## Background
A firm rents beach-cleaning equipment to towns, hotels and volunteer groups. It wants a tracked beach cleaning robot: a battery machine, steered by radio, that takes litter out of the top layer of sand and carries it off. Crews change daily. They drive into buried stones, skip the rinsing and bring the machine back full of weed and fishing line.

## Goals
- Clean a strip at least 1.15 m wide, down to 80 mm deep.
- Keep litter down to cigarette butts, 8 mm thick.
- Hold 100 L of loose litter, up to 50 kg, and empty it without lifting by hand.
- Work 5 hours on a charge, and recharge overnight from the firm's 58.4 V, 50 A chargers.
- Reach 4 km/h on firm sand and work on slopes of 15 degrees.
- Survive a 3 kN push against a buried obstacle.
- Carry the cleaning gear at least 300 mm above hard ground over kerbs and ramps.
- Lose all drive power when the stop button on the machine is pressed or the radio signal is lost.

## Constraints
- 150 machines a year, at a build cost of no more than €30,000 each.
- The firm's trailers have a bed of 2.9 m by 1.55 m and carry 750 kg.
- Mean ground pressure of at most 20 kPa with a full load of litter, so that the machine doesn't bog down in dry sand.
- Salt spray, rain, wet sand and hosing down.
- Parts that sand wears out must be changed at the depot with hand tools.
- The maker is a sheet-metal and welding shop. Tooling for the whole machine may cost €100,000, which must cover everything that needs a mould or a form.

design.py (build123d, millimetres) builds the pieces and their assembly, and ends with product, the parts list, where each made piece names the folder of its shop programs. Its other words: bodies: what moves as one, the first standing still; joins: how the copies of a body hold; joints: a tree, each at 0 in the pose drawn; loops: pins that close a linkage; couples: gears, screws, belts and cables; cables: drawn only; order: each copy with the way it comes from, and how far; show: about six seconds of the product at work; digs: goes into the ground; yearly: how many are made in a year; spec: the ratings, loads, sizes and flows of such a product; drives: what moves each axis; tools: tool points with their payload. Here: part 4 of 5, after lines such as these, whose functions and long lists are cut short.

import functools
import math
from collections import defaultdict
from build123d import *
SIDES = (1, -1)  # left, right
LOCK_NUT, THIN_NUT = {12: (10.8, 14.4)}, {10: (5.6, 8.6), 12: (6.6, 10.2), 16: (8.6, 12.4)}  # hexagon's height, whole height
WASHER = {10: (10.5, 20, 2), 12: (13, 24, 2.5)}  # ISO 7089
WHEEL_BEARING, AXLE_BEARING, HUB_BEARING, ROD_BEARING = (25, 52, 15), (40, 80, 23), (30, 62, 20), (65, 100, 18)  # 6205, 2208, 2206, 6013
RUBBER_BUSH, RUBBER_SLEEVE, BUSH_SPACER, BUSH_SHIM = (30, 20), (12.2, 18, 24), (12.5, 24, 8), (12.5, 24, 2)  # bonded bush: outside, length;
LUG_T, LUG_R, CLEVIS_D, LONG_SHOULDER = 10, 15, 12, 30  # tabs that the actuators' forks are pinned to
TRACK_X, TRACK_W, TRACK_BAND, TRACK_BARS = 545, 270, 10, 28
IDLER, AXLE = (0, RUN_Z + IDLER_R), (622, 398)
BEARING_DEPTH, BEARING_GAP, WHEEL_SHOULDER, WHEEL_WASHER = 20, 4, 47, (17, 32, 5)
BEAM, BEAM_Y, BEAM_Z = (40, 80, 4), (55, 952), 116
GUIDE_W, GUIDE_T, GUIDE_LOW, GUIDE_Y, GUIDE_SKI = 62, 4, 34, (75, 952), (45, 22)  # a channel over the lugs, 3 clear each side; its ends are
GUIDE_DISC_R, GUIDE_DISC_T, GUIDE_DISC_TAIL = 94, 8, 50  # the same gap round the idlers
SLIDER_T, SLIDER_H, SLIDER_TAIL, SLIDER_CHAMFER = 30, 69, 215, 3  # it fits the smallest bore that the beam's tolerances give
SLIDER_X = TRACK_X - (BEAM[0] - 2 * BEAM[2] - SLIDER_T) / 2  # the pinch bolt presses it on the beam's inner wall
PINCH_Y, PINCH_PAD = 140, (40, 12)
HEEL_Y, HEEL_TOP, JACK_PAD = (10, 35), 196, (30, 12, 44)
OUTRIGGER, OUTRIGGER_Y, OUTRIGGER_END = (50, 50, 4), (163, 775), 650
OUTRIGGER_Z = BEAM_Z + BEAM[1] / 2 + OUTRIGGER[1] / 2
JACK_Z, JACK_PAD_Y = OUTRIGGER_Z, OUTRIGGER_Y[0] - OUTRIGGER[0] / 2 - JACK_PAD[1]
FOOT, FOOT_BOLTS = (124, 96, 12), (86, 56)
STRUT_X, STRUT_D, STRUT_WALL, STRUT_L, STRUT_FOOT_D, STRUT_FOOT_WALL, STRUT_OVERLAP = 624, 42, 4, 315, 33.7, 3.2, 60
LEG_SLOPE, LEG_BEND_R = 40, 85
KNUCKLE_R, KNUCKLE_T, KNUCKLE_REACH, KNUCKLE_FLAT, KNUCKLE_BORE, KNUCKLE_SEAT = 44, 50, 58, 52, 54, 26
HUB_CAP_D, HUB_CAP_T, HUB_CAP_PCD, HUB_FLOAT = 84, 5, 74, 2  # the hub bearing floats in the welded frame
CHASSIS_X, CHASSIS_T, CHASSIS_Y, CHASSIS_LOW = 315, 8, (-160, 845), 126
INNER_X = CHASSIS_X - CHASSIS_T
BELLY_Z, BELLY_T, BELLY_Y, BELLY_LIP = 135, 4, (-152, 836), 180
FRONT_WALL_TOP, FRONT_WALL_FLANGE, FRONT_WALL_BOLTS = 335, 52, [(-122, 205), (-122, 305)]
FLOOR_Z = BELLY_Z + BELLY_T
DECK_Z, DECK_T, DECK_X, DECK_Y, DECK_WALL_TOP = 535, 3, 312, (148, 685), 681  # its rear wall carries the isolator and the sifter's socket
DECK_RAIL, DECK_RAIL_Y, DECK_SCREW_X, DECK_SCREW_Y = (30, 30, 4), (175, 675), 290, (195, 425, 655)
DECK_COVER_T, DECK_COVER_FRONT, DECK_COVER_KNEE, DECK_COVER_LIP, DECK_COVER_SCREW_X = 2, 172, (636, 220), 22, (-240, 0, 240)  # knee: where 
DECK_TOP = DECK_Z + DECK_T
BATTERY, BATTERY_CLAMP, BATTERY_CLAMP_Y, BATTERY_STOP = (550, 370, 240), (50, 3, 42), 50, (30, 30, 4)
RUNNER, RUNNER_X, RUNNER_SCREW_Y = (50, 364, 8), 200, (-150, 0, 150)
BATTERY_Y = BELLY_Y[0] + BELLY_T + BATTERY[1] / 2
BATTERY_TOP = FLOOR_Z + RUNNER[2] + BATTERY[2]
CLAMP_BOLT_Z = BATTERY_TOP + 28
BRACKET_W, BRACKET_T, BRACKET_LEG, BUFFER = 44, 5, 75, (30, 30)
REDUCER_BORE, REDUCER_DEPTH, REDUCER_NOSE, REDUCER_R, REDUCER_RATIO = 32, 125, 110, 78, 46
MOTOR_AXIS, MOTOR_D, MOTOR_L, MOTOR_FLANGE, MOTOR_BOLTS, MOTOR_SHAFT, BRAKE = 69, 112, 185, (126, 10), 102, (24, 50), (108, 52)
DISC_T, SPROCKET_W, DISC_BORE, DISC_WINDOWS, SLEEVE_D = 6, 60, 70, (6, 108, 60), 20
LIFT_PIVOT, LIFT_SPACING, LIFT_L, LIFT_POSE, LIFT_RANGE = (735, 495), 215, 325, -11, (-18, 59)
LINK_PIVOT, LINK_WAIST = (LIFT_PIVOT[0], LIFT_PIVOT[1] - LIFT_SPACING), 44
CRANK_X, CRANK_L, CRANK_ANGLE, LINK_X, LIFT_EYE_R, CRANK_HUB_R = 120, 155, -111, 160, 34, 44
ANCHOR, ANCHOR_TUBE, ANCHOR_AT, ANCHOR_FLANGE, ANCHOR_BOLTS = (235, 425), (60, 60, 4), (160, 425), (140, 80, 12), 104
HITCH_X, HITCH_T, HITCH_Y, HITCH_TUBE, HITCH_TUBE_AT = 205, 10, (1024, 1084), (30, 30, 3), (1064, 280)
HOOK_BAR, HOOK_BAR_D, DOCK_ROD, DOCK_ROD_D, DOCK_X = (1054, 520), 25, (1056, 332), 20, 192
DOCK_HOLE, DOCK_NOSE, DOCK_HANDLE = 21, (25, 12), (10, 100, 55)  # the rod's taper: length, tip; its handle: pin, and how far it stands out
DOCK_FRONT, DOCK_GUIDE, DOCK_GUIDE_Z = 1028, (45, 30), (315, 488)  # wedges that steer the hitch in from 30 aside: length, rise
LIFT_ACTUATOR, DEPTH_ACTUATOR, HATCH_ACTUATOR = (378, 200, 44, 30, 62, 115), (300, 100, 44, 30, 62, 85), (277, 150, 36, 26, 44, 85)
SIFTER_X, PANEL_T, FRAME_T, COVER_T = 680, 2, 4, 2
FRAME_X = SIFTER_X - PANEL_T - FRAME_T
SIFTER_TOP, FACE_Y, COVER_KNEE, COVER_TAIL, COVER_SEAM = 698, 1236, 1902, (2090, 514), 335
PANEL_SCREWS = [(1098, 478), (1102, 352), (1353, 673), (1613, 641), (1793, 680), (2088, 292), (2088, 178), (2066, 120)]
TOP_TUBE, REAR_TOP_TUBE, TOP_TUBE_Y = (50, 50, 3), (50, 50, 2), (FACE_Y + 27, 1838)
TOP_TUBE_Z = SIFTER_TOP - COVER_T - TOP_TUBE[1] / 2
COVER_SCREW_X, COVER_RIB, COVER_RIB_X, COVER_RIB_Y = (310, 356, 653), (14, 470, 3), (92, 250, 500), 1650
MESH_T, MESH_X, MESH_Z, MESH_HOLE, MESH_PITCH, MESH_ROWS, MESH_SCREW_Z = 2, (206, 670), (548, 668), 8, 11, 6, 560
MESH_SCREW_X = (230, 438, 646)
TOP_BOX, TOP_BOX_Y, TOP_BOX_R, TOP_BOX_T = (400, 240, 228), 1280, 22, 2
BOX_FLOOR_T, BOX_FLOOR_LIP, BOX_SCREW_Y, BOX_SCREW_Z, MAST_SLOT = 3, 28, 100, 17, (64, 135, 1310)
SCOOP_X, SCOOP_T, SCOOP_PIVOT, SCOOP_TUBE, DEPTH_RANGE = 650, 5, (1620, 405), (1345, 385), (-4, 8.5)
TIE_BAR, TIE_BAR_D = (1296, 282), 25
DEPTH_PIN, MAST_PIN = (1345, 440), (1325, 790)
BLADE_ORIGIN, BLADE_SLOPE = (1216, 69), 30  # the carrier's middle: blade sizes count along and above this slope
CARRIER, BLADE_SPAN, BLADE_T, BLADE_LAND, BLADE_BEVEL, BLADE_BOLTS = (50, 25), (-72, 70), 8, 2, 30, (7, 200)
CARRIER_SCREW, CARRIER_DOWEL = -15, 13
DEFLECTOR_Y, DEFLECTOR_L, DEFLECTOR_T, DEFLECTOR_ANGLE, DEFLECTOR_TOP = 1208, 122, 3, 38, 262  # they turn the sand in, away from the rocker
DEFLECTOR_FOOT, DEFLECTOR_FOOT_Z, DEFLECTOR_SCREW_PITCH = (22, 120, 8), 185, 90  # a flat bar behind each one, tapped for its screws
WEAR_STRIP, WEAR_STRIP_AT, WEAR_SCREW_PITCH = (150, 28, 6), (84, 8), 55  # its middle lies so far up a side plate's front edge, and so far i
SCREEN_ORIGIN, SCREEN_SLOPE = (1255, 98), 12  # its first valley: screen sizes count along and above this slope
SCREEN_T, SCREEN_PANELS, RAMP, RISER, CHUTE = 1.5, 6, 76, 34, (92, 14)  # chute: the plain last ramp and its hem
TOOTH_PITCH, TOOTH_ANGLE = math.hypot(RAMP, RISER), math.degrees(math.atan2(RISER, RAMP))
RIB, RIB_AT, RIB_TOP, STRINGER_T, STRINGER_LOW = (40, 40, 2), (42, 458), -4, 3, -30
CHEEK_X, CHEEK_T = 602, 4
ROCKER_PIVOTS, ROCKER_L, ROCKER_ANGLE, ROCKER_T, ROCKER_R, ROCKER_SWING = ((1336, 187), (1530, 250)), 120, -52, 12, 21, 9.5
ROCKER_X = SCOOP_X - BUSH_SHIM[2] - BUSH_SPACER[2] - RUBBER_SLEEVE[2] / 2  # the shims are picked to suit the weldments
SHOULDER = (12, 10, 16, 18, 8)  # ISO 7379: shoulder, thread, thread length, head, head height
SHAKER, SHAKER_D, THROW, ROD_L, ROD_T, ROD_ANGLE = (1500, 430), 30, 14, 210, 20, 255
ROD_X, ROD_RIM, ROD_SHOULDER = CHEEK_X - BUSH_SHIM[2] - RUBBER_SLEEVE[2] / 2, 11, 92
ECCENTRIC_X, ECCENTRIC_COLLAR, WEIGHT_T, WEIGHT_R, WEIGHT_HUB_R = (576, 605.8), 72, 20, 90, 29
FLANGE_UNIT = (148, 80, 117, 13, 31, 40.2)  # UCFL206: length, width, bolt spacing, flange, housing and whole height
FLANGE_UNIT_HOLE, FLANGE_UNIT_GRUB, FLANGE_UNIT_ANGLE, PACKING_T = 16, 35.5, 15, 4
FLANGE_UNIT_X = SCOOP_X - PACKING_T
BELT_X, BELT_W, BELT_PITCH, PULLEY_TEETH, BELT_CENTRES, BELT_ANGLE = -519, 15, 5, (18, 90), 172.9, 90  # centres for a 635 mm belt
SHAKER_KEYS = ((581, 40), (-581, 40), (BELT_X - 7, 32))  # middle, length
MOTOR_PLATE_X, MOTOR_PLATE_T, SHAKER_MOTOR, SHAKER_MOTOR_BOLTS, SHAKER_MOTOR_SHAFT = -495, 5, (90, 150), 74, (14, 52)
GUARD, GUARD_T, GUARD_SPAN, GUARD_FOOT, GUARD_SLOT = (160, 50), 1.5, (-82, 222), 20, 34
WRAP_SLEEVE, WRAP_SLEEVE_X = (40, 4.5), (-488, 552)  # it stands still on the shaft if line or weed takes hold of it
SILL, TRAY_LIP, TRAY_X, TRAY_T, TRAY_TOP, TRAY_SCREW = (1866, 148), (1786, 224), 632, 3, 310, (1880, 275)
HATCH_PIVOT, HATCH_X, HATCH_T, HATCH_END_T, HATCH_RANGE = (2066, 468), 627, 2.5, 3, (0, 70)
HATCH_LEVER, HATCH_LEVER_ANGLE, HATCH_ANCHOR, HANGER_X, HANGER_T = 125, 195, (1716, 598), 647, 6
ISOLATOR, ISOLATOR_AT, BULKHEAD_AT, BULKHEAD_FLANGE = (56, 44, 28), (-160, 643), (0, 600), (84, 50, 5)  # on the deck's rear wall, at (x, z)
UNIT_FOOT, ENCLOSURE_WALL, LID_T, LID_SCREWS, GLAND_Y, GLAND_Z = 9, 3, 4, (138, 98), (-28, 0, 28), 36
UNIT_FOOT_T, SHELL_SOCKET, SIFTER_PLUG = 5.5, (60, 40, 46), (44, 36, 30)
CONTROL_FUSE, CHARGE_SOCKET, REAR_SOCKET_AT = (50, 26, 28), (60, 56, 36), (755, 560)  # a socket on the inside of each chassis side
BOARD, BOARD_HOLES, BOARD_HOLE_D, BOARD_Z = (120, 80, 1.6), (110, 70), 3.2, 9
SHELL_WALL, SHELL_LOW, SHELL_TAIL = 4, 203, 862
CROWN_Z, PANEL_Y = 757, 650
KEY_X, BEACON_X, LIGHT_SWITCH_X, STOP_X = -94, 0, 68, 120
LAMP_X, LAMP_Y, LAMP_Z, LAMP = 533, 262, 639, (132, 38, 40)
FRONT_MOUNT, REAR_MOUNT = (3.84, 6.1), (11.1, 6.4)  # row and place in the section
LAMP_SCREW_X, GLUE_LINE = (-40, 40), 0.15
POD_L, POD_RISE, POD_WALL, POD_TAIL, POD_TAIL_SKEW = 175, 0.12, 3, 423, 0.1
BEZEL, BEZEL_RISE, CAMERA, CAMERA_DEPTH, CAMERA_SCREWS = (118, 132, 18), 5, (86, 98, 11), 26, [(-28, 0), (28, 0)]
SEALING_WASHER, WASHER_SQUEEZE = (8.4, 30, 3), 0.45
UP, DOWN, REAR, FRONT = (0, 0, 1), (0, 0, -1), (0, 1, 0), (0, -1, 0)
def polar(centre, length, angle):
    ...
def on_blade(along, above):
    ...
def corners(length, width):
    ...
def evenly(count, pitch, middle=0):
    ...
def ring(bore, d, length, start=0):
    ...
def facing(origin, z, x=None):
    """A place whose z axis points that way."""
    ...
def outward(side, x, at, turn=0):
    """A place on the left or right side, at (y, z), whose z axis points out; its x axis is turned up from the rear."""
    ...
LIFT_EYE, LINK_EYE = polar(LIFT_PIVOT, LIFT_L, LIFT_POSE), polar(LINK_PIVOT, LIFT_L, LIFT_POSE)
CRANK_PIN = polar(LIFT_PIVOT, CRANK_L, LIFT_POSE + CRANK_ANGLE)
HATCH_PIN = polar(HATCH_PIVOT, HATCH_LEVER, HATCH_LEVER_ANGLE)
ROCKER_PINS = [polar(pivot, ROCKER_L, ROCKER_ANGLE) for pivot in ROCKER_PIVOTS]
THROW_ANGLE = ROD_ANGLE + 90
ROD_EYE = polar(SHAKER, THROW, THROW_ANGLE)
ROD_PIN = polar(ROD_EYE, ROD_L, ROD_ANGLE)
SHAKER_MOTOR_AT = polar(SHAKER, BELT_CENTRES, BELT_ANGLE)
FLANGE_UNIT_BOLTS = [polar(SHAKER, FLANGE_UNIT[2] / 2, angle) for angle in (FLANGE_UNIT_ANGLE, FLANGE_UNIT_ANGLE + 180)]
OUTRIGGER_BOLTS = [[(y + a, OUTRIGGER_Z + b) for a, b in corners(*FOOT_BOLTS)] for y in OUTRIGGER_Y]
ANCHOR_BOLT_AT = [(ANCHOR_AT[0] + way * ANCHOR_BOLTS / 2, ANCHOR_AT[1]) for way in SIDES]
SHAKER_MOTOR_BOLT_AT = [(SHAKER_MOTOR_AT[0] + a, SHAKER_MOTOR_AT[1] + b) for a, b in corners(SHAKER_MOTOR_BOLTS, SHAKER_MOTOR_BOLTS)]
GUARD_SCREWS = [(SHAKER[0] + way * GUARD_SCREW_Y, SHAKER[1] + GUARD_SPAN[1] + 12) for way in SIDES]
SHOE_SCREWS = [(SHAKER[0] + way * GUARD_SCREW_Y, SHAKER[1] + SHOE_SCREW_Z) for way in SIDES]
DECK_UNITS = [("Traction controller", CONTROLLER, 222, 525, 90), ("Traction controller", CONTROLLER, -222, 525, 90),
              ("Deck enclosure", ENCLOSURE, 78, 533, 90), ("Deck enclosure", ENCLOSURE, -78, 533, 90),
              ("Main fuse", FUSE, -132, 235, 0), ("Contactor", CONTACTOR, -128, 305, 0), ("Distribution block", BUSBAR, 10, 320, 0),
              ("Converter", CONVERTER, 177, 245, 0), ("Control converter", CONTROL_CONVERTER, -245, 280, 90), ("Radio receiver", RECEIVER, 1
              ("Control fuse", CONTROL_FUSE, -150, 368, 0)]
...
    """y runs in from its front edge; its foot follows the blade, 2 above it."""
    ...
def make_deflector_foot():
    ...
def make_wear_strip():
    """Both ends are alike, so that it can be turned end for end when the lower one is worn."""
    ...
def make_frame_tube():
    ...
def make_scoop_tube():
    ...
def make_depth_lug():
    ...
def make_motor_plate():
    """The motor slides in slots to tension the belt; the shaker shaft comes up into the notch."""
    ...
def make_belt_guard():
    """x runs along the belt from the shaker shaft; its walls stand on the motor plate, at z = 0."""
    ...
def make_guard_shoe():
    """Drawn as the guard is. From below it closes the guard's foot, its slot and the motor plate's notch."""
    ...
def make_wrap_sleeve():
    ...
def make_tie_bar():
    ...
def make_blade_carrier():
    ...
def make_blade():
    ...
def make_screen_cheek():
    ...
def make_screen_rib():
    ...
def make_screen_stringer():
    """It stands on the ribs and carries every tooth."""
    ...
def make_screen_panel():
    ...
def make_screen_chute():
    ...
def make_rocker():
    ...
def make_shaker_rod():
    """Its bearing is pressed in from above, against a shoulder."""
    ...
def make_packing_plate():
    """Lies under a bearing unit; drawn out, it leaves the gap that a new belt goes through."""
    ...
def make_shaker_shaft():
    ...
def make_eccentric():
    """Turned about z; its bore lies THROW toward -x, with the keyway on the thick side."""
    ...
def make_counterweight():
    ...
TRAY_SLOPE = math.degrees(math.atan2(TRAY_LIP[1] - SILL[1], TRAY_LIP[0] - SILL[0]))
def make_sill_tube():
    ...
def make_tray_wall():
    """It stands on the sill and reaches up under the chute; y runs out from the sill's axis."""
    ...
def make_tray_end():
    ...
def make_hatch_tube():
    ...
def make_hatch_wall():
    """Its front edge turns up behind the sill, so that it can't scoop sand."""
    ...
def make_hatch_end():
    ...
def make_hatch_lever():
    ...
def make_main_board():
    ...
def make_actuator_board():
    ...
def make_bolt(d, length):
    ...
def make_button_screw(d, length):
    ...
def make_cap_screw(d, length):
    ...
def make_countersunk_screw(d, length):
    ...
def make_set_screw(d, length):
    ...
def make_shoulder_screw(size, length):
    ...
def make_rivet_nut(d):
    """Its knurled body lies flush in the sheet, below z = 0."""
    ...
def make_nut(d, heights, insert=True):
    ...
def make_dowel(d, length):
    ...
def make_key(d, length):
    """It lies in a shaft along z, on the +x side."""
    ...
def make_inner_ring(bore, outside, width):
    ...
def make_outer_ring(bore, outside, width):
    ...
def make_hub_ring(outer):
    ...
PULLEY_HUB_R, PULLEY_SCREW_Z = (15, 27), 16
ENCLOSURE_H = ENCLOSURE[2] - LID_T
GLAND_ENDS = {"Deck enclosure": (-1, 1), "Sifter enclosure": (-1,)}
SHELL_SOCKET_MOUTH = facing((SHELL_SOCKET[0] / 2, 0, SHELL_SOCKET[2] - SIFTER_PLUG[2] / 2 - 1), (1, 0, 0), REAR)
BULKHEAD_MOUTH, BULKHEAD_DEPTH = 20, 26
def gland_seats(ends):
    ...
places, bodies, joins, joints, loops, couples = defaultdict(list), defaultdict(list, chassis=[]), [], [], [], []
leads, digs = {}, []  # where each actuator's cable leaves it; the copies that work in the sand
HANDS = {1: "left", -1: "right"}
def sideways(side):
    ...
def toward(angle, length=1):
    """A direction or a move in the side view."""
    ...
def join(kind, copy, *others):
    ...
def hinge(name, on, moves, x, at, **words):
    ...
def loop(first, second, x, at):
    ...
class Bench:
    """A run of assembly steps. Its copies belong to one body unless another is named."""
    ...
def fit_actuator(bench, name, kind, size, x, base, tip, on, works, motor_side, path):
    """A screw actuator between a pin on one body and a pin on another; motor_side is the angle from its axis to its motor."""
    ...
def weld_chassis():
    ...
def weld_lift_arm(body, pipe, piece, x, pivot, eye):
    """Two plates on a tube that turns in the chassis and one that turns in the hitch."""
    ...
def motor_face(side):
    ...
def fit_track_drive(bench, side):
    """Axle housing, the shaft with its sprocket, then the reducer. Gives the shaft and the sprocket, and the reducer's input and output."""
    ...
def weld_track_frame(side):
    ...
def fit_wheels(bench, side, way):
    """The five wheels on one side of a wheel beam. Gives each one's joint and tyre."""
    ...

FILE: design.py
def fit_track_unit(bench, side, shaft, sprocket):
    hand, out, x = HANDS[side], sideways(side), side * TRACK_X
    unit = Bench("chassis")
    unit.fit(f"{hand} track frame", weld_track_frame(side))
    unit.put("Track guide", Pos(x), DOWN)
    unit.screws("Button screw M6x8", [(x, y, BEAM_Z - BEAM[1] / 2 - GUIDE_T) for _, y in GUIDE_SCREWS], DOWN)
    group = Bench("chassis")
    slider, spindle = group.put("Slider", Pos(side * SLIDER_X)), group.put("Spindle", outward(side, TRACK_X, IDLER), out, 160)
    join("weld", spindle, slider, *[group.put("Guide disc", Pos(x + way * (GUIDE_W + GUIDE_DISC_T) / 2), sideways(way), 110) for way in SIDES])
    unit.fit(f"{hand} slider", group, FRONT, 200)
    for k in range(2):  # the jack screw is fast in the heel; these are turned from the side, behind the idler
        unit.put("Nut M12", facing((side * SLIDER_X, JACK_PAD_Y - k * LOCK_NUT[12][0], JACK_Z), FRONT), UP, 60)
    unit.screws("Bolt M12x150", [(side * SLIDER_X, HEEL_Y[0], JACK_Z)], FRONT)
    unit.put("Nut M12", outward(side, TRACK_X + BEAM[0] / 2 + PINCH_PAD[1], (PINCH_Y, BEAM_Z)), out, 30)
    unit.side_screws("Bolt M12x30", side, SLIDER_X + SLIDER_T / 2 + 30, [(PINCH_Y, BEAM_Z)])
    unit.put_all("End plug", [outward(side, OUTRIGGER_END, (y, OUTRIGGER_Z)) for y in OUTRIGGER_Y], out, 25)
    for plug, arm in zip(unit.steps[-1]["put"], [f"Outrigger-{len(places['Outrigger']) - k}" for k in (1, 0)]):
        join("press", arm, plug)
    rolling = fit_wheels(unit, side, side) + fit_wheels(unit, side, -side)
    bench.fit(f"{hand} track unit", unit, out, 360)
    bench.side_screws("Bolt M12x35", side, INNER_X, OUTRIGGER_BOLTS[0] + OUTRIGGER_BOLTS[1][:2], inside=True, then=[(-side * 60, 0, 0), (0, 0, 500)])
    bench.side_screws("Bolt M12x35", side, INNER_X, OUTRIGGER_BOLTS[1][2:], inside=True, then=[(-side * 270, 0, 0), (0, -260, 0), (0, 0, 500)])
    bench.put_all("Thin lock nut M12", [outward(side, CHASSIS_X + FOOT[2], at) for foot in OUTRIGGER_BOLTS for at in foot], out, 20)
    inner, _ = bench.bearing("Hub bearing", outward(side, HUB_SEAT_X, AXLE), out, f"{hand} sprocket", "chassis")
    join("press", shaft, inner)
    seat = outward(side, STRUT_X + KNUCKLE_T / 2, AXLE, -LEG_SLOPE - KNUCKLE_SPREAD)
    bench.put("Hub cap", seat, out, 20)
    bench.screws("Button screw M4x12", [(seat * Pos(*at, HUB_CAP_T)).position for at in HUB_CAP_SCREWS], out)
    track = bench.put("Track", Pos(x), in_place="wound")  # it is endless, and is levered on from the side with the slider drawn in and the outer idler off
    couples.extend({"follows": name, "drive": f"{hand} track", "between": [rubber, sprocket], "belt": track} for name, rubber in rolling)


def fit_traction_motor(bench, side, gears):
    hand, face, group = HANDS[side], motor_face(side), Bench("chassis")
    stator, _, rotor = group.put_unit([("Motor stator", None), ("Motor brake", None), ("Motor rotor", f"{hand} rotor")], face)
    group.put("Motor key", face * Pos(0, 0, MOTOR_SHAFT[1] / 2), UP, 20, f"{hand} rotor")
    bench.fit(f"{hand} motor", group, path=[[0, -60, 0], [-side * 50, 0, 0], [0, 0, 300]])
    bench.screws("Cap screw M8x20", [(face * Pos(*at, -MOTOR_FLANGE[1])).position for at in corners(MOTOR_BOLTS, MOTOR_BOLTS)], FRONT)
    joints.append({"name": f"{hand} motor", "type": "hinge", "on": "chassis", "moves": f"{hand} rotor", "at": list(face.position), "axis": list(REAR)})
    couples.append({"follows": f"{hand} motor", "drive": f"{hand} track", "ratio": side * REDUCER_RATIO, "between": gears, "unit": True})
    return [stator, rotor]


def fit_units(bench, plate, units, z, boards):
    """Controllers, switchgear and enclosures, screwed down on a plate whose top is at z."""
    boards = iter(boards)
    bench.rivet_nuts(plate, 5, [(*at, z) for _, *unit in units for at in unit_screws(*unit)], UP)
    for piece, size, x, y, angle in units:
        place = Pos(x, y, z) * Rot(Z=angle)
        bench.put(piece, place, UP, 100)
        bench.screws("Cap screw M5x16", [(*at, z + UNIT_FOOT_T) for at in unit_screws(size, x, y, angle)], UP)
        if piece in GLAND_ENDS:
            bench.put(next(boards), place * Pos(0, 0, BOARD_Z), UP, 70)
            bench.screws("Cap screw M3x6", [(place * Pos(*at, BOARD_Z + BOARD[2])).position for at in corners(*BOARD_HOLES)], UP)
            for end in GLAND_ENDS[piece]:
                bench.put_all("Cable gland", [place * seat for seat in gland_seats([end])], (0, end, 0), 10)
            bench.put("Enclosure lid", place * Pos(0, 0, ENCLOSURE_H), UP)
            bench.screws("Button screw M4x12", [(place * Pos(*at, size[2])).position for at in corners(*LID_SCREWS)], UP)


def rear_socket(side):
    """The place of a socket that is reached under the shell's open tail."""
    return facing((side * INNER_X, *REAR_SOCKET_AT), sideways(-side), REAR)


def fit_battery(bench):
    bench.put_all("Battery runner", [Pos(side * RUNNER_X, BATTERY_Y, FLOOR_Z) for side in SIDES], UP, 10, then=[(0, -420, 0)])
    bench.screws("Countersunk screw M6x12", [(*at, FLOOR_Z + RUNNER[2] - RUNNER_SINK) for at in RUNNER_SCREWS], UP)
    bench.put("Battery", Pos(0, BATTERY_Y, FLOOR_Z + RUNNER[2]), FRONT, BATTERY[1] + 40)
    bench.put("Front wall", Pos(), FRONT, 110)
    for side in SIDES:
        bench.put_all("Washer M10", [facing((side * INNER_X, *at), sideways(-side)) for at in FRONT_WALL_BOLTS], FRONT)
        bench.side_screws("Bolt M10x25", side, CHASSIS_X, FRONT_WALL_BOLTS)
        bench.put_all("Lock nut M10", [facing((side * (INNER_X - WASHER[10][2] - BELLY_T), *at), sideways(-side)) for at in FRONT_WALL_BOLTS], sideways(-side), 14, then=[(0, 0, 400)])


def clamp_battery(bench):
    bench.put("Battery clamp", Pos(0, BATTERY_CLAMP_Y, BATTERY_TOP), UP, 300)
    for side in SIDES:
        bench.side_screws("Bolt M8x12", side, INNER_X - BATTERY_CLAMP[1], [(BATTERY_CLAMP_Y, CLAMP_BOLT_Z)], inside=True)


def on_deck_wall(at, y=DECK_Y[1]):
    return facing((at[0], y, at[1]), REAR, (1, 0, 0))

def fit_deck(bench):
    deck = Bench("chassis")
    plate = deck.put("Deck", Pos())
    deck.put_all("Grommet", [Pos(*at, DECK_TOP) for at in DECK_GROMMETS], UP, 20)
    deck.put_all("Grommet", [on_deck_wall(at) for at in WALL_GROMMETS], REAR, 20)
    deck.rivet_nuts(plate, 5, [(x, DECK_COVER_SCREW_Y, DECK_TOP) for x in DECK_COVER_SCREW_X], UP)
    deck.rivet_nuts(plate, 5, [on_deck_wall(at).position for at in [(x, DECK_COVER_SCREW_Z) for x in DECK_COVER_SCREW_X] + BULKHEAD_SCREWS], REAR)
    fit_units(deck, plate, DECK_UNITS, DECK_TOP, ["Main board", "Actuator board"])
    deck.put("Isolator", on_deck_wall(ISOLATOR_AT, DECK_Y[1] - DECK_T), FRONT, 60)
    deck.put("Panel nut M22", on_deck_wall(ISOLATOR_AT) * Rot(X=180), REAR, 60)
    deck.put("Sifter socket", on_deck_wall(BULKHEAD_AT), REAR, 40)
    deck.screws("Cap screw M5x16", [on_deck_wall(at, DECK_Y[1] + BULKHEAD_FLANGE[2]).position for at in BULKHEAD_SCREWS], REAR)
    bench.fit("deck", deck, UP, 200)
    bench.screws("Button screw M6x16", [(side * DECK_SCREW_X, y, DECK_TOP) for side in SIDES for y in DECK_SCREW_Y], UP)
    for side, piece in zip(SIDES, ("Shell socket", "Charge socket")):
        bench.put(piece, rear_socket(side), UP, 200)
        bench.side_screws("Cap screw M5x12", side, INNER_X - UNIT_FOOT_T, REAR_SOCKET_SCREWS, inside=True)
    cover = Bench("chassis")
    join("weld", cover.put("Deck cover", Pos()), *[cover.put("Deck cover end", Pos(side * (DECK_COVER_X + DECK_COVER_T / 2)), sideways(side)) for side in SIDES])
    cover.put("Aerial grommet", Pos(*AERIAL_AT, DECK_COVER_TOP), UP, 20)
    bench.fit("deck cover", cover, UP, 200)
    bench.screws("Button screw M5x12", [(x, DECK_COVER_SCREW_Y, DECK_TOP + DECK_COVER_T) for x in DECK_COVER_SCREW_X], UP)
    bench.screws("Button screw M5x12", [(x, DECK_Y[1] + DECK_COVER_T, DECK_COVER_SCREW_Z) for x in DECK_COVER_SCREW_X], REAR)


def dress_shell():
    bench = Bench("chassis")
    shell = bench.put("Shell", Pos())
    plane, group = camera_plane(), Bench("chassis")
    join("glue", shell, group.put("Camera bezel", Pos()))
    back = Location(plane.offset(-CAMERA_DEPTH))
    group.put_unit([("Camera", None), ("Camera dome", None)], back, plane.z_dir, 50)
    group.screws("Button screw M4x12", [(back * Pos(*at, -3)).position for at in CAMERA_SCREWS], -plane.z_dir)
    bench.fit("camera", group, plane.z_dir, 60)
    for side in SIDES:
        group = Bench("chassis")
        join("glue", shell, group.put(f"{HANDS[side].title()} lamp pod", Pos()))
        join("glue", *group.put_unit([("Light bar housing", None), ("Light bar lens", None)], facing((side * LAMP_X, LAMP_Y + LAMP[1], LAMP_Z), FRONT, (1, 0, 0)), FRONT))
        group.screws("Button screw M5x10", [(side * LAMP_X + x, LAMP_Y + LAMP[1] + POD_WALL, LAMP_Z + 3) for x in LAMP_SCREW_X], REAR)
        bench.fit(f"{HANDS[side]} lamp", group, UP, 150)
    for x, parts in ((KEY_X, ["Key switch"]), (BEACON_X, ["Beacon base", "Beacon lens"]), (LIGHT_SWITCH_X, ["Light switch"]), (STOP_X, ["Stop button body", "Stop button head"])):
        bench.put_unit([(piece, None) for piece in parts], Pos(x, PANEL_Y, CROWN_Z), UP, 60)
        bench.put("Panel nut M16" if x == LIGHT_SWITCH_X else "Panel nut M22", Pos(x, PANEL_Y, CROWN_Z - SHELL_WALL), DOWN, 60)
    return bench


def fit_shell(bench):
    mounts = [(mount, side) for mount in (FRONT_MOUNT, REAR_MOUNT) for side in SIDES]
    for mount, side in mounts:
        seat = shell_seat(mount, side)
        bench.put("Rubber mount", Location(seat), seat.z_dir, 50)
        bench.screws("Bolt M8x16", [seat.offset(-BRACKET_T).origin], -seat.z_dir)
    bench.fit("shell", dress_shell(), UP, 700)
    for mount, side in mounts:
        top = shell_seat(mount, side).offset(BUFFER[1] + SHELL_WALL - WASHER_SQUEEZE)
        bench.put("Sealing washer", Location(top), top.z_dir, 20)
        bench.screws("Button screw M8x16", [top.offset(SEALING_WASHER[2]).origin], top.z_dir)


def weld_sifter_frame():
    """Gives the steps, the side frames and the hatch hangers."""
    bench = Bench("sifter")
    beam = bench.put("Front beam", Pos())
    frames = [bench.put("Side frame", Pos(side * (FRAME_X + FRAME_T / 2)), sideways(side)) for side in SIDES]
    front, rear = (bench.put(f"{end} top tube", Pos(0, y, TOP_TUBE_Z), UP) for end, y in zip(("Front", "Rear"), TOP_TUBE_Y))
    for frame in frames:
        join("weld", frame, beam, front, rear)
    ribs = bench.put_all("Dock rib", [Pos(side * DOCK_X) for side in SIDES], FRONT, 260)
    for rib in ribs:
        join("weld", rib, beam, front)
    gussets, lugs = (bench.put_all(piece, [Pos(side * DOCK_X) for side in SIDES], way, 200) for piece, way in (("Dock gusset", REAR), ("Dock lug", FRONT)))
    join("weld", beam, *gussets, *lugs)
    join("weld", bench.put("Beam back", Pos(0, *GUSSET_FOOT) * Rot(X=BEAM_BACK_SLOPE), toward(BEAM_BACK_SLOPE - 90), 60), beam, *frames)
    for plates, z in zip((lugs, ribs), DOCK_GUIDE_Z):
        for side, plate in zip(SIDES, plates):
            join("weld", plate, bench.put("Dock guide", facing((side * (DOCK_X + LUG_T / 2), DOCK_FRONT, z), (0, 0, side), sideways(side)), FRONT))
    join("weld", bench.put("Hook bar", Pos(0, *HOOK_BAR), sideways(1), 480), *ribs)
    join("weld", front, bench.put("Mast", Pos(), REAR, 100))
    hangers = bench.put_all("Hatch hanger", [Pos(side * HANGER_X) for side in SIDES], DOWN, 100)
    join("weld", rear, bench.put("Hatch anchor", Pos(), DOWN, 100), *hangers)
    bench.rivet_nuts(beam, 5, [(side * x, FACE_Y + MESH_T, MESH_SCREW_Z) for side in SIDES for x in MESH_SCREW_X], FRONT)
    for pipe, y, across in zip((front, rear), TOP_TUBE_Y, (FRONT_TUBE_SCREW_X, COVER_SCREW_X)):
        bench.rivet_nuts(pipe, 6, [(side * x, y, SIFTER_TOP - COVER_T) for side in SIDES for x in across], UP)
    return bench, frames, hangers


def build_shaker():
    """The shaft with its pulley, counterweights, eccentrics, rods and bearing units. Gives the steps and the pulley."""
    bench, radial = Bench("shaker"), toward(THROW_ANGLE)
    axis = outward(1, 0, SHAKER, THROW_ANGLE)
    bench.put("Shaker shaft", axis)
    bench.put("Wrap sleeve", Pos(sum(WRAP_SLEEVE_X) / 2, *SHAKER), sideways(1), 1200, "wrap sleeve")
    bench.put("Key 8x7x32", axis * Pos(0, 0, SHAKER_KEYS[2][0]), radial, 20)
    wheel = bench.put("Large pulley", outward(-1, -BELT_X, SHAKER, THROW_ANGLE), sideways(-1), 240)
    bench.screws("Set screw M6x10", [(BELT_X - PULLEY_SCREW_Z, *polar(SHAKER, 28, THROW_ANGLE))], radial)
    for side, (middle, _) in zip(SIDES, SHAKER_KEYS):
        hand, out, back = HANDS[side], sideways(side), sideways(-side)
        body = f"{hand} rod"
        bench.put("Key 8x7x40", axis * Pos(0, 0, middle), radial, 20)
        bench.put("Counterweight", outward(side, ECCENTRIC_X[0] - WEIGHT_T, SHAKER, THROW_ANGLE), out, 100)
        bench.screws("Set screw M6x10", [(side * (ECCENTRIC_X[0] - WEIGHT_T / 2), *polar(SHAKER, 28, THROW_ANGLE))], radial)
        group = Bench(body)
        rod = group.put("Shaker rod", outward(side, ROD_X, ROD_EYE, ROD_ANGLE))
        inner, outer = group.bearing("Rod bearing", outward(side, ROD_X + ROD_T / 2 - ROD_BEARING[2], ROD_EYE), out, "shaker", body)
        join("press", rod, outer)
        group.rubber_bush(rod, outward(side, ROD_X, ROD_PIN), out, "screen")
        join("press", inner, group.put("Eccentric", outward(side, ECCENTRIC_X[0], ROD_EYE, THROW_ANGLE), out, 40, "shaker"))
        bench.fit(body, group, out, 90)
        seat = facing((side * FLANGE_UNIT_X, *SHAKER), back, toward(FLANGE_UNIT_ANGLE))
        bench.put_unit([("Flange unit housing", "scoop"), ("Flange unit ring", None)], seat, out, 60)
        bench.screws("Set screw M6x6", [(seat * Pos(SHAKER_D / 2 + 6, 0, FLANGE_UNIT_GRUB)).position], toward(FLANGE_UNIT_ANGLE))
        hinge(body, "shaker", body, side * ROD_X, ROD_EYE)
        loop(body, "screen", side * ROD_X, ROD_PIN)
    return bench, wheel


SCREEN_PLACE = Pos(0, *SCREEN_ORIGIN) * Rot(X=SCREEN_SLOPE)
BLADE_PLACE = Pos(0, *BLADE_ORIGIN) * Rot(X=BLADE_SLOPE)
CHEEK_OUT = CHEEK_X + CHEEK_T


def build_screen():
    """The screen with its four rockers."""
    bench, frame, up = Bench("screen"), Bench("screen"), toward(SCREEN_SLOPE + 90)
    ribs = frame.put_all("Screen rib", [SCREEN_PLACE * Pos(0, y, RIB_TOP - RIB[1] / 2) for y in RIB_AT])
    stringers = frame.put_all("Screen stringer", [SCREEN_PLACE * Pos(x) for x in evenly(2, SCREEN_FIELD)], up)
    teeth = [frame.put("Screen panel" if k < SCREEN_PANELS else "Screen chute", SCREEN_PLACE * Pos(0, k * TOOTH_PITCH) * Rot(X=TOOTH_ANGLE), toward(SCREEN_SLOPE + TOOTH_ANGLE + 90))
             for k in range(SCREEN_PANELS, -1, -1)]
    for stringer in stringers:
        join("weld", stringer, *ribs, *teeth[1:])
    for behind, before in zip(teeth, teeth[1:]):
        join("weld", behind, before)
    for side in SIDES:
        join("weld", frame.put("Screen cheek", Pos(side * (CHEEK_X + CHEEK_T / 2)), sideways(side)), *ribs, *teeth)
    bench.fit("screen frame", frame)
    for side in SIDES:
        out, back = sideways(side), sideways(-side)
        bench.put_all("Bush spacer", [outward(side, CHEEK_OUT, at) for at in ROCKER_PINS], out, 20)
        bench.put_all("Bush shim", [outward(side, CHEEK_OUT + BUSH_SPACER[2], at) for at in ROCKER_PINS], out, 20)
        for end, pivot, pin in zip(("front", "rear"), ROCKER_PIVOTS, ROCKER_PINS):
            body = f"{HANDS[side]} {end} rocker"
            group = Bench(body)
            rocker = group.put("Rocker", outward(side, ROCKER_X, polar(pivot, ROCKER_L / 2, ROCKER_ANGLE), ROCKER_ANGLE))
            group.rubber_bush(rocker, outward(side, ROCKER_X, pivot), out, "scoop")
            group.rubber_bush(rocker, outward(side, ROCKER_X, pin), out, "screen")
            bench.fit(body, group, out, 20)
            hinge(body, "scoop", body, side * ROCKER_X, pivot, range=[-ROCKER_SWING, ROCKER_SWING])
            if body == "left front rocker":
                hinge("screen", body, "screen", side * ROCKER_X, pin, range=[-ROCKER_SWING, ROCKER_SWING])
            else:
                loop(body, "screen", side * ROCKER_X, pin)
        bench.side_screws("Bolt M12x50", side, ROCKER_X + RUBBER_SLEEVE[2] / 2, ROCKER_PINS)
        bench.put_all("Thin lock nut M12", [facing((side * CHEEK_X, *at), back) for at in ROCKER_PINS], back, 20)
    return bench


def build_scoop():
    """Gives the steps and the shaker's motor."""
    bench, frame, plate_out, deflectors = Bench("scoop"), Bench("scoop"), SCOOP_X + SCOOP_T, []
    front = frame.put("Scoop tube", Pos(0, *SCOOP_TUBE))
    join("weld", front, frame.put("Depth lug", Pos(), sideways(1), 670))
    carrier = frame.put("Motor plate", Pos(MOTOR_PLATE_X), sideways(-1), 260)
    pivot = frame.put("Frame tube", Pos(0, *SCOOP_PIVOT), sideways(-1), 1100)
    join("weld", carrier, front, pivot)
    plates = [frame.put("Scoop plate", Pos(side * (SCOOP_X + SCOOP_T / 2)), sideways(side)) for side in SIDES]
    for plate in plates:
        join("weld", plate, front, pivot)
    frame.plugs(pivot, FRAME_SPAN, SCOOP_PIVOT)
    bench.fit("scoop frame", frame)
    for side in SIDES:
        edge = side * (SCOOP_X - DEFLECTOR_T / 2 * math.cos(math.radians(DEFLECTOR_ANGLE)))
        group = Bench("scoop")
        pair = [group.put("Deflector", Pos(edge, DEFLECTOR_Y) * Rot(Z=side * DEFLECTOR_ANGLE)),
                group.put("Deflector foot", Pos(side * (SCOOP_X - DEFLECTOR_FOOT[2] / 2), DEFLECTOR_FOOT_Y, DEFLECTOR_FOOT_Z), REAR)]
        join("weld", *pair)
        bench.fit(f"{HANDS[side]} deflector", group, FRONT, 150)
        deflectors.extend([*pair, *bench.side_screws("Button screw M6x16", side, plate_out, DEFLECTOR_SCREWS)])
    bench.put("Tie bar", Pos(0, *TIE_BAR), FRONT, 140)
    bar = bench.put("Blade carrier", BLADE_PLACE, DOWN)
    for side in SIDES:
        dowel = bench.put("Dowel", outward(side, plate_out - CARRIER_DOWEL_L, on_blade(CARRIER_DOWEL, 0)), sideways(side), 40)
        join("press", bar, dowel)
        bench.side_screws("Button screw M8x20", side, plate_out, [TIE_BAR])
        digs.extend([dowel, *bench.side_screws("Button screw M10x25", side, plate_out, [on_blade(CARRIER_SCREW, 0)])])
    shaker, wheel = build_shaker()
    bench.fit("shaker", shaker, DOWN, 500)
    for side in SIDES:
        bench.put("Packing plate", outward(side, FLANGE_UNIT_X, SHAKER, FLANGE_UNIT_ANGLE), UP, 200)
        bench.side_screws("Bolt M12x40", side, plate_out, FLANGE_UNIT_BOLTS)
        for piece, rise, travel in (("Washer M12", 0, 19), ("Thin lock nut M12", 2.5, 16)):
            bench.put_all(piece, [facing((side * (FLANGE_UNIT_X - FLANGE_UNIT[3] - rise), *at), sideways(-side)) for at in FLANGE_UNIT_BOLTS], sideways(-side), travel)
    face, cheek = -MOTOR_PLATE_X - MOTOR_PLATE_T / 2, -MOTOR_PLATE_X + MOTOR_PLATE_T / 2
    motor = bench.put_unit([("Shaker stator", None), ("Shaker rotor", "shaker rotor")], outward(-1, face, SHAKER_MOTOR_AT), sideways(1))
    bench.side_screws("Button screw M6x16", -1, cheek, SHAKER_MOTOR_BOLT_AT)
    pinion = bench.put("Small pulley", outward(-1, -BELT_X, SHAKER_MOTOR_AT), sideways(-1), 50, "shaker rotor")
    bench.screws("Set screw M6x10", [(BELT_X - PULLEY_SCREW_Z, *polar(SHAKER_MOTOR_AT, 16, 0))], REAR, "shaker rotor")
    belt = bench.put("Belt", Pos(BELT_X), in_place="wound")  # it is endless, and comes in over the shaft's right end before that packing plate
    bench.put("Belt guard", outward(-1, cheek, SHAKER, BELT_ANGLE), sideways(-1), 5, then=[(0, 0, 350)])
    bench.side_screws("Button screw M5x10", -1, cheek + GUARD_T, GUARD_SCREWS)
    bench.put("Guard shoe", outward(-1, cheek, SHAKER, BELT_ANGLE), DOWN, 130)
    bench.side_screws("Button screw M5x10", -1, face - GUARD_T, SHOE_SCREWS, inside=True)
    hinge("vibration", "scoop", "shaker", 0, SHAKER)
    hinge("wrap sleeve", "scoop", "wrap sleeve", 0, SHAKER)
    hinge("shaker motor", "scoop", "shaker rotor", BELT_X, SHAKER_MOTOR_AT)
    couples.append({"follows": "shaker motor", "drive": "vibration", "between": [pinion, wheel], "belt": belt})
    bench.fit("screen", build_screen(), toward(SCREEN_SLOPE - 90), 250)
    for side in SIDES:
        out, back = sideways(side), sideways(-side)
        bench.put_all("Bush shim", [facing((side * SCOOP_X, *at), back) for at in ROCKER_PIVOTS], toward(240), 200)
        bench.put_all("Bush spacer", [facing((side * (SCOOP_X - BUSH_SHIM[2]), *at), back) for at in ROCKER_PIVOTS], toward(240), 200)
        bench.put_all("Bolt M12x50", [facing((side * (ROCKER_X - RUBBER_SLEEVE[2] / 2), *at), back) for at in ROCKER_PIVOTS], back, 130, then=[toward(SCREEN_SLOPE + 180, 480)])
        bench.put_all("Thin lock nut M12", [outward(side, plate_out, at) for at in ROCKER_PIVOTS], out, 20)
        bench.put("Bush shim", facing((side * CHEEK_X, *ROD_PIN), back), toward(150), 60, "screen")
        bench.side_screws("Bolt M12x45", side, ROD_X - RUBBER_SLEEVE[2] / 2, [ROD_PIN], inside=True, body="screen")
        bench.put("Thin lock nut M12", outward(side, CHEEK_OUT, ROD_PIN), out, 18, "screen", then=[toward(100, 60)])
    blade = bench.put("Blade", BLADE_PLACE * Pos(0, 0, CARRIER[1] / 2), toward(BLADE_SLOPE + 180), 160)
    screws = bench.screws("Countersunk screw M8x20", [(BLADE_PLACE * Pos(x, 0, CARRIER[1] / 2 + BLADE_T)).position for x in BLADE_BOLT_X], toward(BLADE_SLOPE + 90))
    for side in SIDES:
        digs.append(bench.put("Wear strip", outward(side, plate_out, WEAR_AT, WEAR_SLOPE), sideways(side), 40))
        digs.extend(bench.side_screws("Countersunk screw M6x12", side, plate_out + WEAR_STRIP[2], WEAR_SCREWS))
    rockers = [copy for side in SIDES for copy in bodies[f"{HANDS[side]} front rocker"]]
    digs.extend([blade, bar, *screws, *plates, *deflectors, *rockers, *bodies["screen"]])  # of the screen only the front goes into the cut
    return bench, motor


def weld_tray():
    bench = Bench("sifter")
    sill = bench.put("Sill tube", Pos(0, *SILL))
    wall = bench.put("Tray wall", Pos(0, *SILL) * Rot(X=TRAY_SLOPE), toward(TRAY_SLOPE))
    join("weld", sill, wall)
    for side in SIDES:
        join("weld", bench.put("Tray end", Pos(side * (TRAY_X + TRAY_T / 2)), sideways(side)), sill, wall)
    bench.plugs(sill, FRAME_SPAN, SILL, "Alloy plug")
    return bench


def weld_hatch():
    bench = Bench("hatch")
    pipe = bench.put("Hatch tube", Pos(0, *HATCH_PIVOT))
    join("weld", pipe, bench.put("Hatch lever", Pos(), sideways(1), 660))
    wall = bench.put("Hatch wall", Pos(), REAR, 10, then=[(0, 0, -150)])
    join("weld", pipe, wall)
    for side in SIDES:
        join("weld", bench.put("Hatch end", Pos(side * (HATCH_X + HATCH_END_T / 2)), sideways(side)), pipe, wall)
    bench.plugs(pipe, HANGER_SPAN, HATCH_PIVOT, "Alloy plug")
    return bench


def build_sifter():
    """Gives the steps and the drives of depth, vibration and hatch."""
    bench, (frame, frames, hangers) = Bench("sifter"), weld_sifter_frame()
    bench.fit("sifter frame", frame)
    bench.bushes(frames, FRAME_SPAN, [SCOOP_PIVOT, SILL])
    bench.bushes(hangers, HANGER_SPAN, [HATCH_PIVOT])
    scoop, motor = build_scoop()
    bench.fit("scoop", scoop, DOWN, 650)
    bench.pivot_pins(FRAME_SPAN, SCOOP_PIVOT, "scoop")
    bench.fit("tray", weld_tray(), REAR, 420)
    bench.pivot_pins(FRAME_SPAN, SILL, "sifter")
    for side in SIDES:
        bench.put("Tray spacer", outward(side, TRAY_X + TRAY_T, TRAY_SCREW), REAR, 130)
        bench.side_screws("Button screw M5x45", side, TRAY_X, [TRAY_SCREW], inside=True)
    bench.fit("hatch", weld_hatch(), REAR, 300)
    bench.pivot_pins(HANGER_SPAN, HATCH_PIVOT, "hatch")
    hinge("depth", "sifter", "scoop", 0, SCOOP_PIVOT, range=list(DEPTH_RANGE))
    hinge("hatch", "sifter", "hatch", 0, HATCH_PIVOT, range=list(HATCH_RANGE))
    depth = fit_actuator(bench, "depth", "Depth actuator", DEPTH_ACTUATOR, 0, DEPTH_PIN, MAST_PIN, "scoop", "sifter", -90, [toward(20, 90), (0, 0, 350)])
    hatch = fit_actuator(bench, "hatch", "Hatch actuator", HATCH_ACTUATOR, 0, HATCH_ANCHOR, HATCH_PIN, "sifter", "hatch", -90,
                         [toward(215, 60), (120, 0, 0), (0, 0, 90), (0, -130, 0), (0, 0, 400)])
    bench.put_all("Mesh panel", [Pos(side * MESH_MIDDLE, FACE_Y) for side in SIDES], FRONT)
    bench.screws("Button screw M5x12", [(side * x, FACE_Y, MESH_SCREW_Z) for side in SIDES for x in MESH_SCREW_X], FRONT)
    middle = bench.put("Middle cover", Pos(), UP, 330)
    for side, cover in zip(SIDES, bench.put_all("Side cover", [Pos(side * SIDE_COVER_X) for side in SIDES], UP, 220)):
        for x, rib in zip(COVER_RIB_X, bench.put_all("Cover rib", [Pos(side * x, COVER_RIB_Y, SIFTER_TOP) for x in COVER_RIB_X], UP, 20)):
            join("glue", middle if x < COVER_SEAM else cover, rib)
    bench.screws("Button screw M6x16", [(side * x, y, SIFTER_TOP) for side in SIDES for x in COVER_SCREW_X for y in TOP_TUBE_Y], UP)
    floor = Bench("sifter")
    plate = floor.put("Box floor", Pos())
    for side in SIDES:
        floor.rivet_nuts(plate, 5, [(side * (TOP_BOX[0] / 2 - TOP_BOX_T), *at) for at in BOX_SCREWS], sideways(side))
    floor.put_all("Grommet", [Pos(*at, SIFTER_TOP + BOX_FLOOR_T) for at in BOX_GROMMETS], UP, 20)
    fit_units(floor, plate, BOX_UNITS, SIFTER_TOP + BOX_FLOOR_T, ["Actuator board"])
    bench.fit("box floor", floor, UP, 150)
    bench.screws("Button screw M6x20", [(*at, SIFTER_TOP + BOX_FLOOR_T) for at in BOX_FLOOR_SCREWS], UP)
    box = Bench("sifter")
    join("glue", box.put("Box hood", Pos()), *[box.put("Box end", outward(side, TOP_BOX[0] / 2, (TOP_BOX_Y, SIFTER_TOP), 90), sideways(side)) for side in SIDES])
    bench.fit("top box", box, UP, 150)
    for side in SIDES:
        bench.side_screws("Button screw M5x12", side, TOP_BOX[0] / 2, BOX_SCREWS)
        bench.put("Side panel", Pos(side * (SIFTER_X - PANEL_T / 2)), sideways(side))
        bench.side_screws("Button screw M5x10", side, SIFTER_X, PANEL_SCREWS)
    return bench, depth, motor, hatch


def build_robot():
    """Gives the order of assembly and, for each driven joint, the fixed and the moving part of its drive."""
    bench, (frame, plates), by, axles, gears = Bench("chassis"), weld_chassis(), {}, {}, {}
    bench.fit("chassis", frame)
    bench.bushes(plates, CHASSIS_SPAN, [LIFT_PIVOT, LINK_PIVOT])
    for side in SIDES:
        axles[side], gears[side] = fit_track_drive(bench, side)
    for body, *arm, pivot, eye in (("lift link", "Link tube", "Lift link", LINK_X, LINK_PIVOT, LINK_EYE), ("lift arms", "Lift tube", "Lift crank", CRANK_X, LIFT_PIVOT, LIFT_EYE)):
        bench.fit(body, weld_lift_arm(body, *arm, pivot, eye), REAR, 500)
        bench.pivot_pins(CHASSIS_SPAN, pivot, body)
    for side in SIDES:
        fit_track_unit(bench, side, *axles[side])
    for side in SIDES:
        by[f"{HANDS[side]} track"] = fit_traction_motor(bench, side, gears[side])

    fit_battery(bench)
    anchor = Bench("chassis")
    join("weld", anchor.put("Anchor tube", Pos(0, *ANCHOR_AT)), *anchor.put_all("Anchor lug", [Pos(side * CRANK_X) for side in SIDES], REAR),
         *[anchor.put("Anchor flange", Pos(side * (ANCHOR_L + ANCHOR_FLANGE[2]) / 2, *ANCHOR_AT), sideways(side)) for side in SIDES])
    bench.fit("anchor", anchor, toward(150), 80, then=[(0, 0, 250)])
    for side in SIDES:
        for at, way in zip(ANCHOR_BOLT_AT, (REAR, FRONT)):
            bench.put("Washer M12", facing((side * INNER_X, *at), sideways(-side)), way, 40)  # as many as the gap takes
        bench.side_screws("Bolt M12x30", side, CHASSIS_X, ANCHOR_BOLT_AT)
    clamp_battery(bench)
    hinge("lift", "chassis", "lift arms", 0, LIFT_PIVOT, range=list(LIFT_RANGE))
    hinge("lift link", "chassis", "lift link", 0, LINK_PIVOT, range=list(LIFT_RANGE))
    hinge("hitch", "lift arms", "sifter", 0, LIFT_EYE, range=[-LIFT_RANGE[1], -LIFT_RANGE[0]])
    loop("lift link", "sifter", 0, LINK_EYE)
    by["lift"], _ = (fit_actuator(bench, f"{HANDS[side]} lift", "Lift actuator", LIFT_ACTUATOR, side * CRANK_X, ANCHOR, CRANK_PIN, "chassis", "lift arms", 90, [(0, 0, 300)]) for side in SIDES)
    hitch = Bench("sifter")
    brace = hitch.put("Hitch brace", Pos(0, *HITCH_TUBE_AT))
    cheeks = [hitch.put("Hitch plate", Pos(side * HITCH_X), sideways(side)) for side in SIDES]
    join("weld", brace, *cheeks)
    hitch.bushes(cheeks, HITCH_SPAN, [LIFT_EYE, LINK_EYE])
    bench.fit("hitch", hitch, REAR, 100)
    bench.pivot_pins(HITCH_SPAN, LIFT_EYE, "lift arms")
    bench.pivot_pins(HITCH_SPAN, LINK_EYE, "lift link")

    fit_deck(bench)
    fit_shell(bench)
    bench.put("Shell plug", rear_socket(1) * SHELL_SOCKET_MOUTH, REAR, 120, then=[(0, 0, 400)])

    sifter, by["depth"], by["vibration"], by["hatch"] = build_sifter()
    bench.fit("sifter", sifter, path=[[0, 0, 34], [0, 300, 0]])
    group, place = Bench("sifter"), outward(1, 0, DOCK_ROD, 90)
    rod = group.put("Dock rod", place)
    join("press", rod, group.put("Dock handle", place * facing((-DOCK_HANDLE[1] / 2, 0, DOCK_ROD_HOLES[2][0]), (1, 0, 0)), UP))
    bench.fit("dock rod", group, sideways(1), 480)
    join("clamp", rod, *bench.put_all("Dock clip", [facing((side * DOCK_ROD_PIN_X, *DOCK_ROD), sideways(1), UP) for side in SIDES], DOWN, 50, "sifter"))
    bench.put("Sifter plug", on_deck_wall(BULKHEAD_AT, DECK_Y[1] + BULKHEAD_MOUTH), REAR, 220, then=[(0, 0, 400)])
    for name in ("Shell", "Sifter"):
        join("press", f"{name} socket-1", f"{name} plug-1")  # each plug is latched in its socket
    return bench.steps, by


order, driven_by = build_robot()

if __name__ == "__main__":
    def copies(name, piece):
        return [place * piece for place in places[name]]

    assembly = Compound(children=[
        *copies("Shell", make_shell()),  # Shell
        *copies("Camera bezel", make_camera_bezel()),  # Camera bezel
        *copies("Left lamp pod", make_left_lamp_pod()),  # Left lamp pod
        *copies("Right lamp pod", make_right_lamp_pod()),  # Right lamp pod
        *copies("Chassis side", make_chassis_side()),  # Chassis side
        *copies("Belly pan", make_belly_pan()),  # Belly pan
        *copies("Front wall", make_front_wall()),  # Front wall
        *copies("Cross tube", make_cross_tube()),  # Cross tube
        *copies("Battery stop", make_battery_stop()),  # Battery stop
        *copies("Battery clamp", make_battery_clamp()),  # Battery clamp
        *copies("Deck rail", make_deck_rail()),  # Deck rail
        *copies("Deck", make_deck()),  # Deck
        *copies("Front shell bracket", make_front_shell_bracket()),  # Front shell bracket
        *copies("Rear shell bracket", make_rear_shell_bracket()),  # Rear shell bracket
        *copies("Anchor tube", make_anchor_tube()),  # Anchor tube
        *copies("Anchor flange", make_anchor_flange()),  # Anchor flange
        *copies("Anchor lug", make_anchor_lug()),  # Anchor lug
        *copies("Wheel beam", make_wheel_beam()),  # Wheel beam
        *copies("Jack pad", make_jack_pad()),  # Jack pad
        *copies("Pinch pad", make_pinch_pad()),  # Pinch pad
        *copies("Track guide", make_track_guide()),  # Track guide
        *copies("Outrigger", make_outrigger()),  # Outrigger
        *copies("Outrigger foot", make_outrigger_foot()),  # Outrigger foot
        *copies("Hitch brace", make_hitch_brace()),  # Hitch brace
        *copies("Slider", make_slider()),  # Slider
        *copies("Guide disc", make_guide_disc()),  # Guide disc
        *copies("Spindle", make_spindle()),  # Spindle
        *copies("Rear spindle", make_rear_spindle()),  # Rear spindle
        *copies("Sprocket disc", make_sprocket_disc()),  # Sprocket disc
        *copies("Lift tube", make_lift_tube()),  # Lift tube
        *copies("Link tube", make_link_tube()),  # Link tube
        *copies("Hitch tube", make_hitch_tube()),  # Hitch tube
        *copies("Lift crank", make_lift_crank()),  # Lift crank
        *copies("Lift link", make_lift_link()),  # Lift link
        *copies("Hitch plate", make_hitch_plate()),  # Hitch plate
        *copies("Knuckle", make_knuckle()),  # Knuckle
        *copies("Strut", make_strut()),  # Strut
        *copies("Strut foot", make_strut_foot()),  # Strut foot
        *copies("Leg", make_leg()),  # Leg
        *copies("Axle housing", make_axle_housing()),  # Axle housing
        *copies("Sprocket hub", make_sprocket_hub()),  # Sprocket hub
        *copies("Eccentric", make_eccentric()),  # Eccentric
        *copies("Shaker shaft", make_shaker_shaft()),  # Shaker shaft
        *copies("Dock rod", make_dock_rod()),  # Dock rod
        *copies("Drive shaft", make_drive_shaft()),  # Drive shaft
        *copies("Shaft washer", make_shaft_washer()),  # Shaft washer
        *copies("Packing plate", make_packing_plate()),  # Packing plate
        *copies("Counterweight", make_counterweight()),  # Counterweight
        *copies("Rocker", make_rocker()),  # Rocker
        *copies("Shaker rod", make_shaker_rod()),  # Shaker rod
        *copies("Tie bar", make_tie_bar()),  # Tie bar
        *copies("Blade carrier", make_blade_carrier()),  # Blade carrier
        *copies("Box floor", make_box_floor()),  # Box floor
        *copies("Hub cap", make_hub_cap()),  # Hub cap
        *copies("Idler", make_idler()),  # Idler
        *copies("Road wheel", make_road_wheel()),  # Road wheel
        *copies("Wheel cap", make_wheel_cap()),  # Wheel cap
        *copies("Sprocket", make_sprocket()),  # Sprocket
        *copies("Wrap sleeve", make_wrap_sleeve()),  # Wrap sleeve
        *copies("Battery runner", make_battery_runner()),  # Battery runner
        *copies("Idler tyre", make_idler_tyre()),  # Idler tyre
        *copies("Road tyre", make_road_tyre()),  # Road tyre
        *copies("Pivot pin", make_pivot_pin()),  # Pivot pin

        *copies("Tube plug", make_tube_plug()),  # Tube plug
        *copies("Alloy plug", make_alloy_plug()),  # Alloy plug
        *copies("Side frame", make_side_frame()),  # Side frame
        *copies("Front beam", make_front_beam()),  # Front beam
        *copies("Beam back", make_beam_back()),  # Beam back
        *copies("Front top tube", make_front_top_tube()),  # Front top tube
        *copies("Rear top tube", make_rear_top_tube()),  # Rear top tube
        *copies("Hatch anchor", make_hatch_anchor()),  # Hatch anchor
        *copies("Hatch hanger", make_hatch_hanger()),  # Hatch hanger
        *copies("Frame tube", make_frame_tube()),  # Frame tube
        *copies("Motor plate", make_motor_plate()),  # Motor plate
        *copies("Tray wall", make_tray_wall()),  # Tray wall
        *copies("Tray end", make_tray_end()),  # Tray end
        *copies("Hatch tube", make_hatch_tube()),  # Hatch tube
        *copies("Sill tube", make_sill_tube()),  # Sill tube
        *copies("Hatch wall", make_hatch_wall()),  # Hatch wall
        *copies("Hatch end", make_hatch_end()),  # Hatch end
        *copies("Dock rib", make_dock_rib()),  # Dock rib
        *copies("Dock gusset", make_dock_gusset()),  # Dock gusset
        *copies("Dock lug", make_dock_lug()),  # Dock lug
        *copies("Dock guide", make_dock_guide()),  # Dock guide
        *copies("Scoop tube", make_scoop_tube()),  # Scoop tube
        *copies("Hook bar", make_hook_bar()),  # Hook bar
        *copies("Mast", make_mast()),  # Mast
        *copies("Scoop plate", make_scoop_plate()),  # Scoop plate
        *copies("Deflector", make_deflector()),  # Deflector
        *copies("Deflector foot", make_deflector_foot()),  # Deflector foot
        *copies("Depth lug", make_depth_lug()),  # Depth lug
        *copies("Hatch lever", make_hatch_lever()),  # Hatch lever
        *copies("Side panel", make_side_panel()),  # Side panel
        *copies("Side cover", make_side_cover()),  # Side cover
        *copies("Middle cover", make_middle_cover()),  # Middle cover
        *copies("Cover rib", make_cover_rib()),  # Cover rib
        *copies("Box hood", make_box_hood()),  # Box hood
        *copies("Box end", make_box_end()),  # Box end
        *copies("Belt guard", make_belt_guard()),  # Belt guard
        *copies("Guard shoe", make_guard_shoe()),  # Guard shoe
        *copies("Deck cover", make_deck_cover()),  # Deck cover
        *copies("Deck cover end", make_deck_cover_end()),  # Deck cover end
        *copies("Mesh panel", make_mesh_panel()),  # Mesh panel
        *copies("Screen cheek", make_screen_cheek()),  # Screen cheek
        *copies("Screen rib", make_screen_rib()),  # Screen rib
        *copies("Screen stringer", make_screen_stringer()),  # Screen stringer
        *copies("Screen panel", make_screen_panel()),  # Screen panel
        *copies("Screen chute", make_screen_chute()),  # Screen chute
        *copies("Blade", make_blade()),  # Blade
        *copies("Wear strip", make_wear_strip()),  # Wear strip
        *copies("Main board", make_main_board()),  # Main board
        *copies("Actuator board", make_actuator_board()),  # Actuator board
        *copies("Bolt M8x12", make_bolt(8, 12)),  # Bolt M8x12
        *copies("Bolt M8x16", make_bolt(8, 16)),  # Bolt M8x16
        *copies("Bolt M10x20", make_bolt(10, 20)),  # Bolt M10x20
        *copies("Bolt M10x25", make_bolt(10, 25)),  # Bolt M10x25
        *copies("Bolt M12x30", make_bolt(12, 30)),  # Bolt M12x30
        *copies("Bolt M12x35", make_bolt(12, 35)),  # Bolt M12x35
        *copies("Bolt M12x40", make_bolt(12, 40)),  # Bolt M12x40
        *copies("Bolt M12x45", make_bolt(12, 45)),  # Bolt M12x45
        *copies("Bolt M12x50", make_bolt(12, 50)),  # Bolt M12x50
        *copies("Bolt M12x55", make_bolt(12, 55)),  # Bolt M12x55
        *copies("Bolt M12x110", make_bolt(12, 110)),  # Bolt M12x110
        *copies("Bolt M12x150", make_bolt(12, 150)),  # Bolt M12x150
        *copies("Button screw M4x12", make_button_screw(4, 12)),  # Button screw M4x12
        *copies("Button screw M5x10", make_button_screw(5, 10)),  # Button screw M5x10
        *copies("Button screw M5x12", make_button_screw(5, 12)),  # Button screw M5x12
        *copies("Button screw M5x45", make_button_screw(5, 45)),  # Button screw M5x45
        *copies("Button screw M6x8", make_button_screw(6, 8)),  # Button screw M6x8
        *copies("Button screw M6x16", make_button_screw(6, 16)),  # Button screw M6x16
        *copies("Button screw M6x20", make_button_screw(6, 20)),  # Button screw M6x20
        *copies("Button screw M8x16", make_button_screw(8, 16)),  # Button screw M8x16
        *copies("Button screw M8x20", make_button_screw(8, 20)),  # Button screw M8x20
        *copies("Button screw M10x25", make_button_screw(10, 25)),  # Button screw M10x25
        *copies("Cap screw M3x6", make_cap_screw(3, 6)),  # Cap screw M3x6
        *copies("Cap screw M5x12", make_cap_screw(5, 12)),  # Cap screw M5x12
        *copies("Cap screw M5x16", make_cap_screw(5, 16)),  # Cap screw M5x16
        *copies("Cap screw M8x20", make_cap_screw(8, 20)),  # Cap screw M8x20
        *copies("Countersunk screw M6x12", make_countersunk_screw(6, 12)),  # Countersunk screw M6x12
        *copies("Countersunk screw M8x20", make_countersunk_screw(8, 20)),  # Countersunk screw M8x20
        *copies("Set screw M6x6", make_set_screw(6, 6)),  # Set screw M6x6
        *copies("Set screw M6x10", make_set_screw(6, 10)),  # Set screw M6x10
        *copies("Set screw M8x16", make_set_screw(8, 16)),  # Set screw M8x16
        *copies("Lock nut M12", make_nut(12, LOCK_NUT)),  # Lock nut M12
        *copies("Lock nut M10", make_nut(10, THIN_NUT)),  # Lock nut M10
        *copies("Thin lock nut M12", make_nut(12, THIN_NUT)),  # Thin lock nut M12
        *copies("Lock nut M16", make_nut(16, THIN_NUT)),  # Lock nut M16
        *copies("Rivet nut M5", make_rivet_nut(5)),  # Rivet nut M5
        *copies("Rivet nut M6", make_rivet_nut(6)),  # Rivet nut M6
        *copies("Washer M16", ring(*WHEEL_WASHER)),  # Washer M16
        *copies("Nut M12", make_nut(12, LOCK_NUT, insert=False)),  # Nut M12
        *copies("Washer M12", ring(*WASHER[12])),  # Washer M12
        *copies("Washer M10", ring(*WASHER[10])),  # Washer M10
        *copies("Dowel", make_dowel(CARRIER_DOWEL_D, CARRIER_DOWEL_L)),  # Dowel
        *copies("Dock handle", make_dowel(*DOCK_HANDLE[:2])),  # Dock handle
        *copies("Shoulder screw 12x30", make_shoulder_screw(SHOULDER, 30)),  # Shoulder screw 12x30
        *copies("Sprocket sleeve", ring(12.5, SLEEVE_D, SPROCKET_W)),  # Sprocket sleeve
        *copies("Key 10x8x80", make_key(32, 80)),  # Key 10x8x80
        *copies("Key 12x8x80", make_key(40, 80)),  # Key 12x8x80
        *copies("Key 8x7x40", make_key(30, 40)),  # Key 8x7x40
        *copies("Key 8x7x32", make_key(30, 32)),  # Key 8x7x32
        *copies("Motor key", make_key(24, 40)),  # Motor key
        *copies("Wheel bearing inner ring", make_inner_ring(*WHEEL_BEARING)),  # Wheel bearing inner ring
        *copies("Wheel bearing outer ring", make_outer_ring(*WHEEL_BEARING)),  # Wheel bearing outer ring
        *copies("Axle bearing inner ring", make_inner_ring(*AXLE_BEARING)),  # Axle bearing inner ring
        *copies("Axle bearing outer ring", make_outer_ring(*AXLE_BEARING)),  # Axle bearing outer ring
        *copies("Hub bearing inner ring", make_hub_ring(outer=False)),  # Hub bearing inner ring
        *copies("Hub bearing outer ring", make_hub_ring(outer=True)),  # Hub bearing outer ring
        *copies("Rod bearing inner ring", make_inner_ring(*ROD_BEARING)),  # Rod bearing inner ring
        *copies("Rod bearing outer ring", make_outer_ring(*ROD_BEARING)),  # Rod bearing outer ring
        *copies("Bearing spacer", ring(WHEEL_BEARING[0] + 0.2, 32, BEARING_GAP)),  # Bearing spacer
        *copies("Bush spacer", ring(*BUSH_SPACER)),  # Bush spacer
        *copies("Bush shim", ring(*BUSH_SHIM)),  # Bush shim
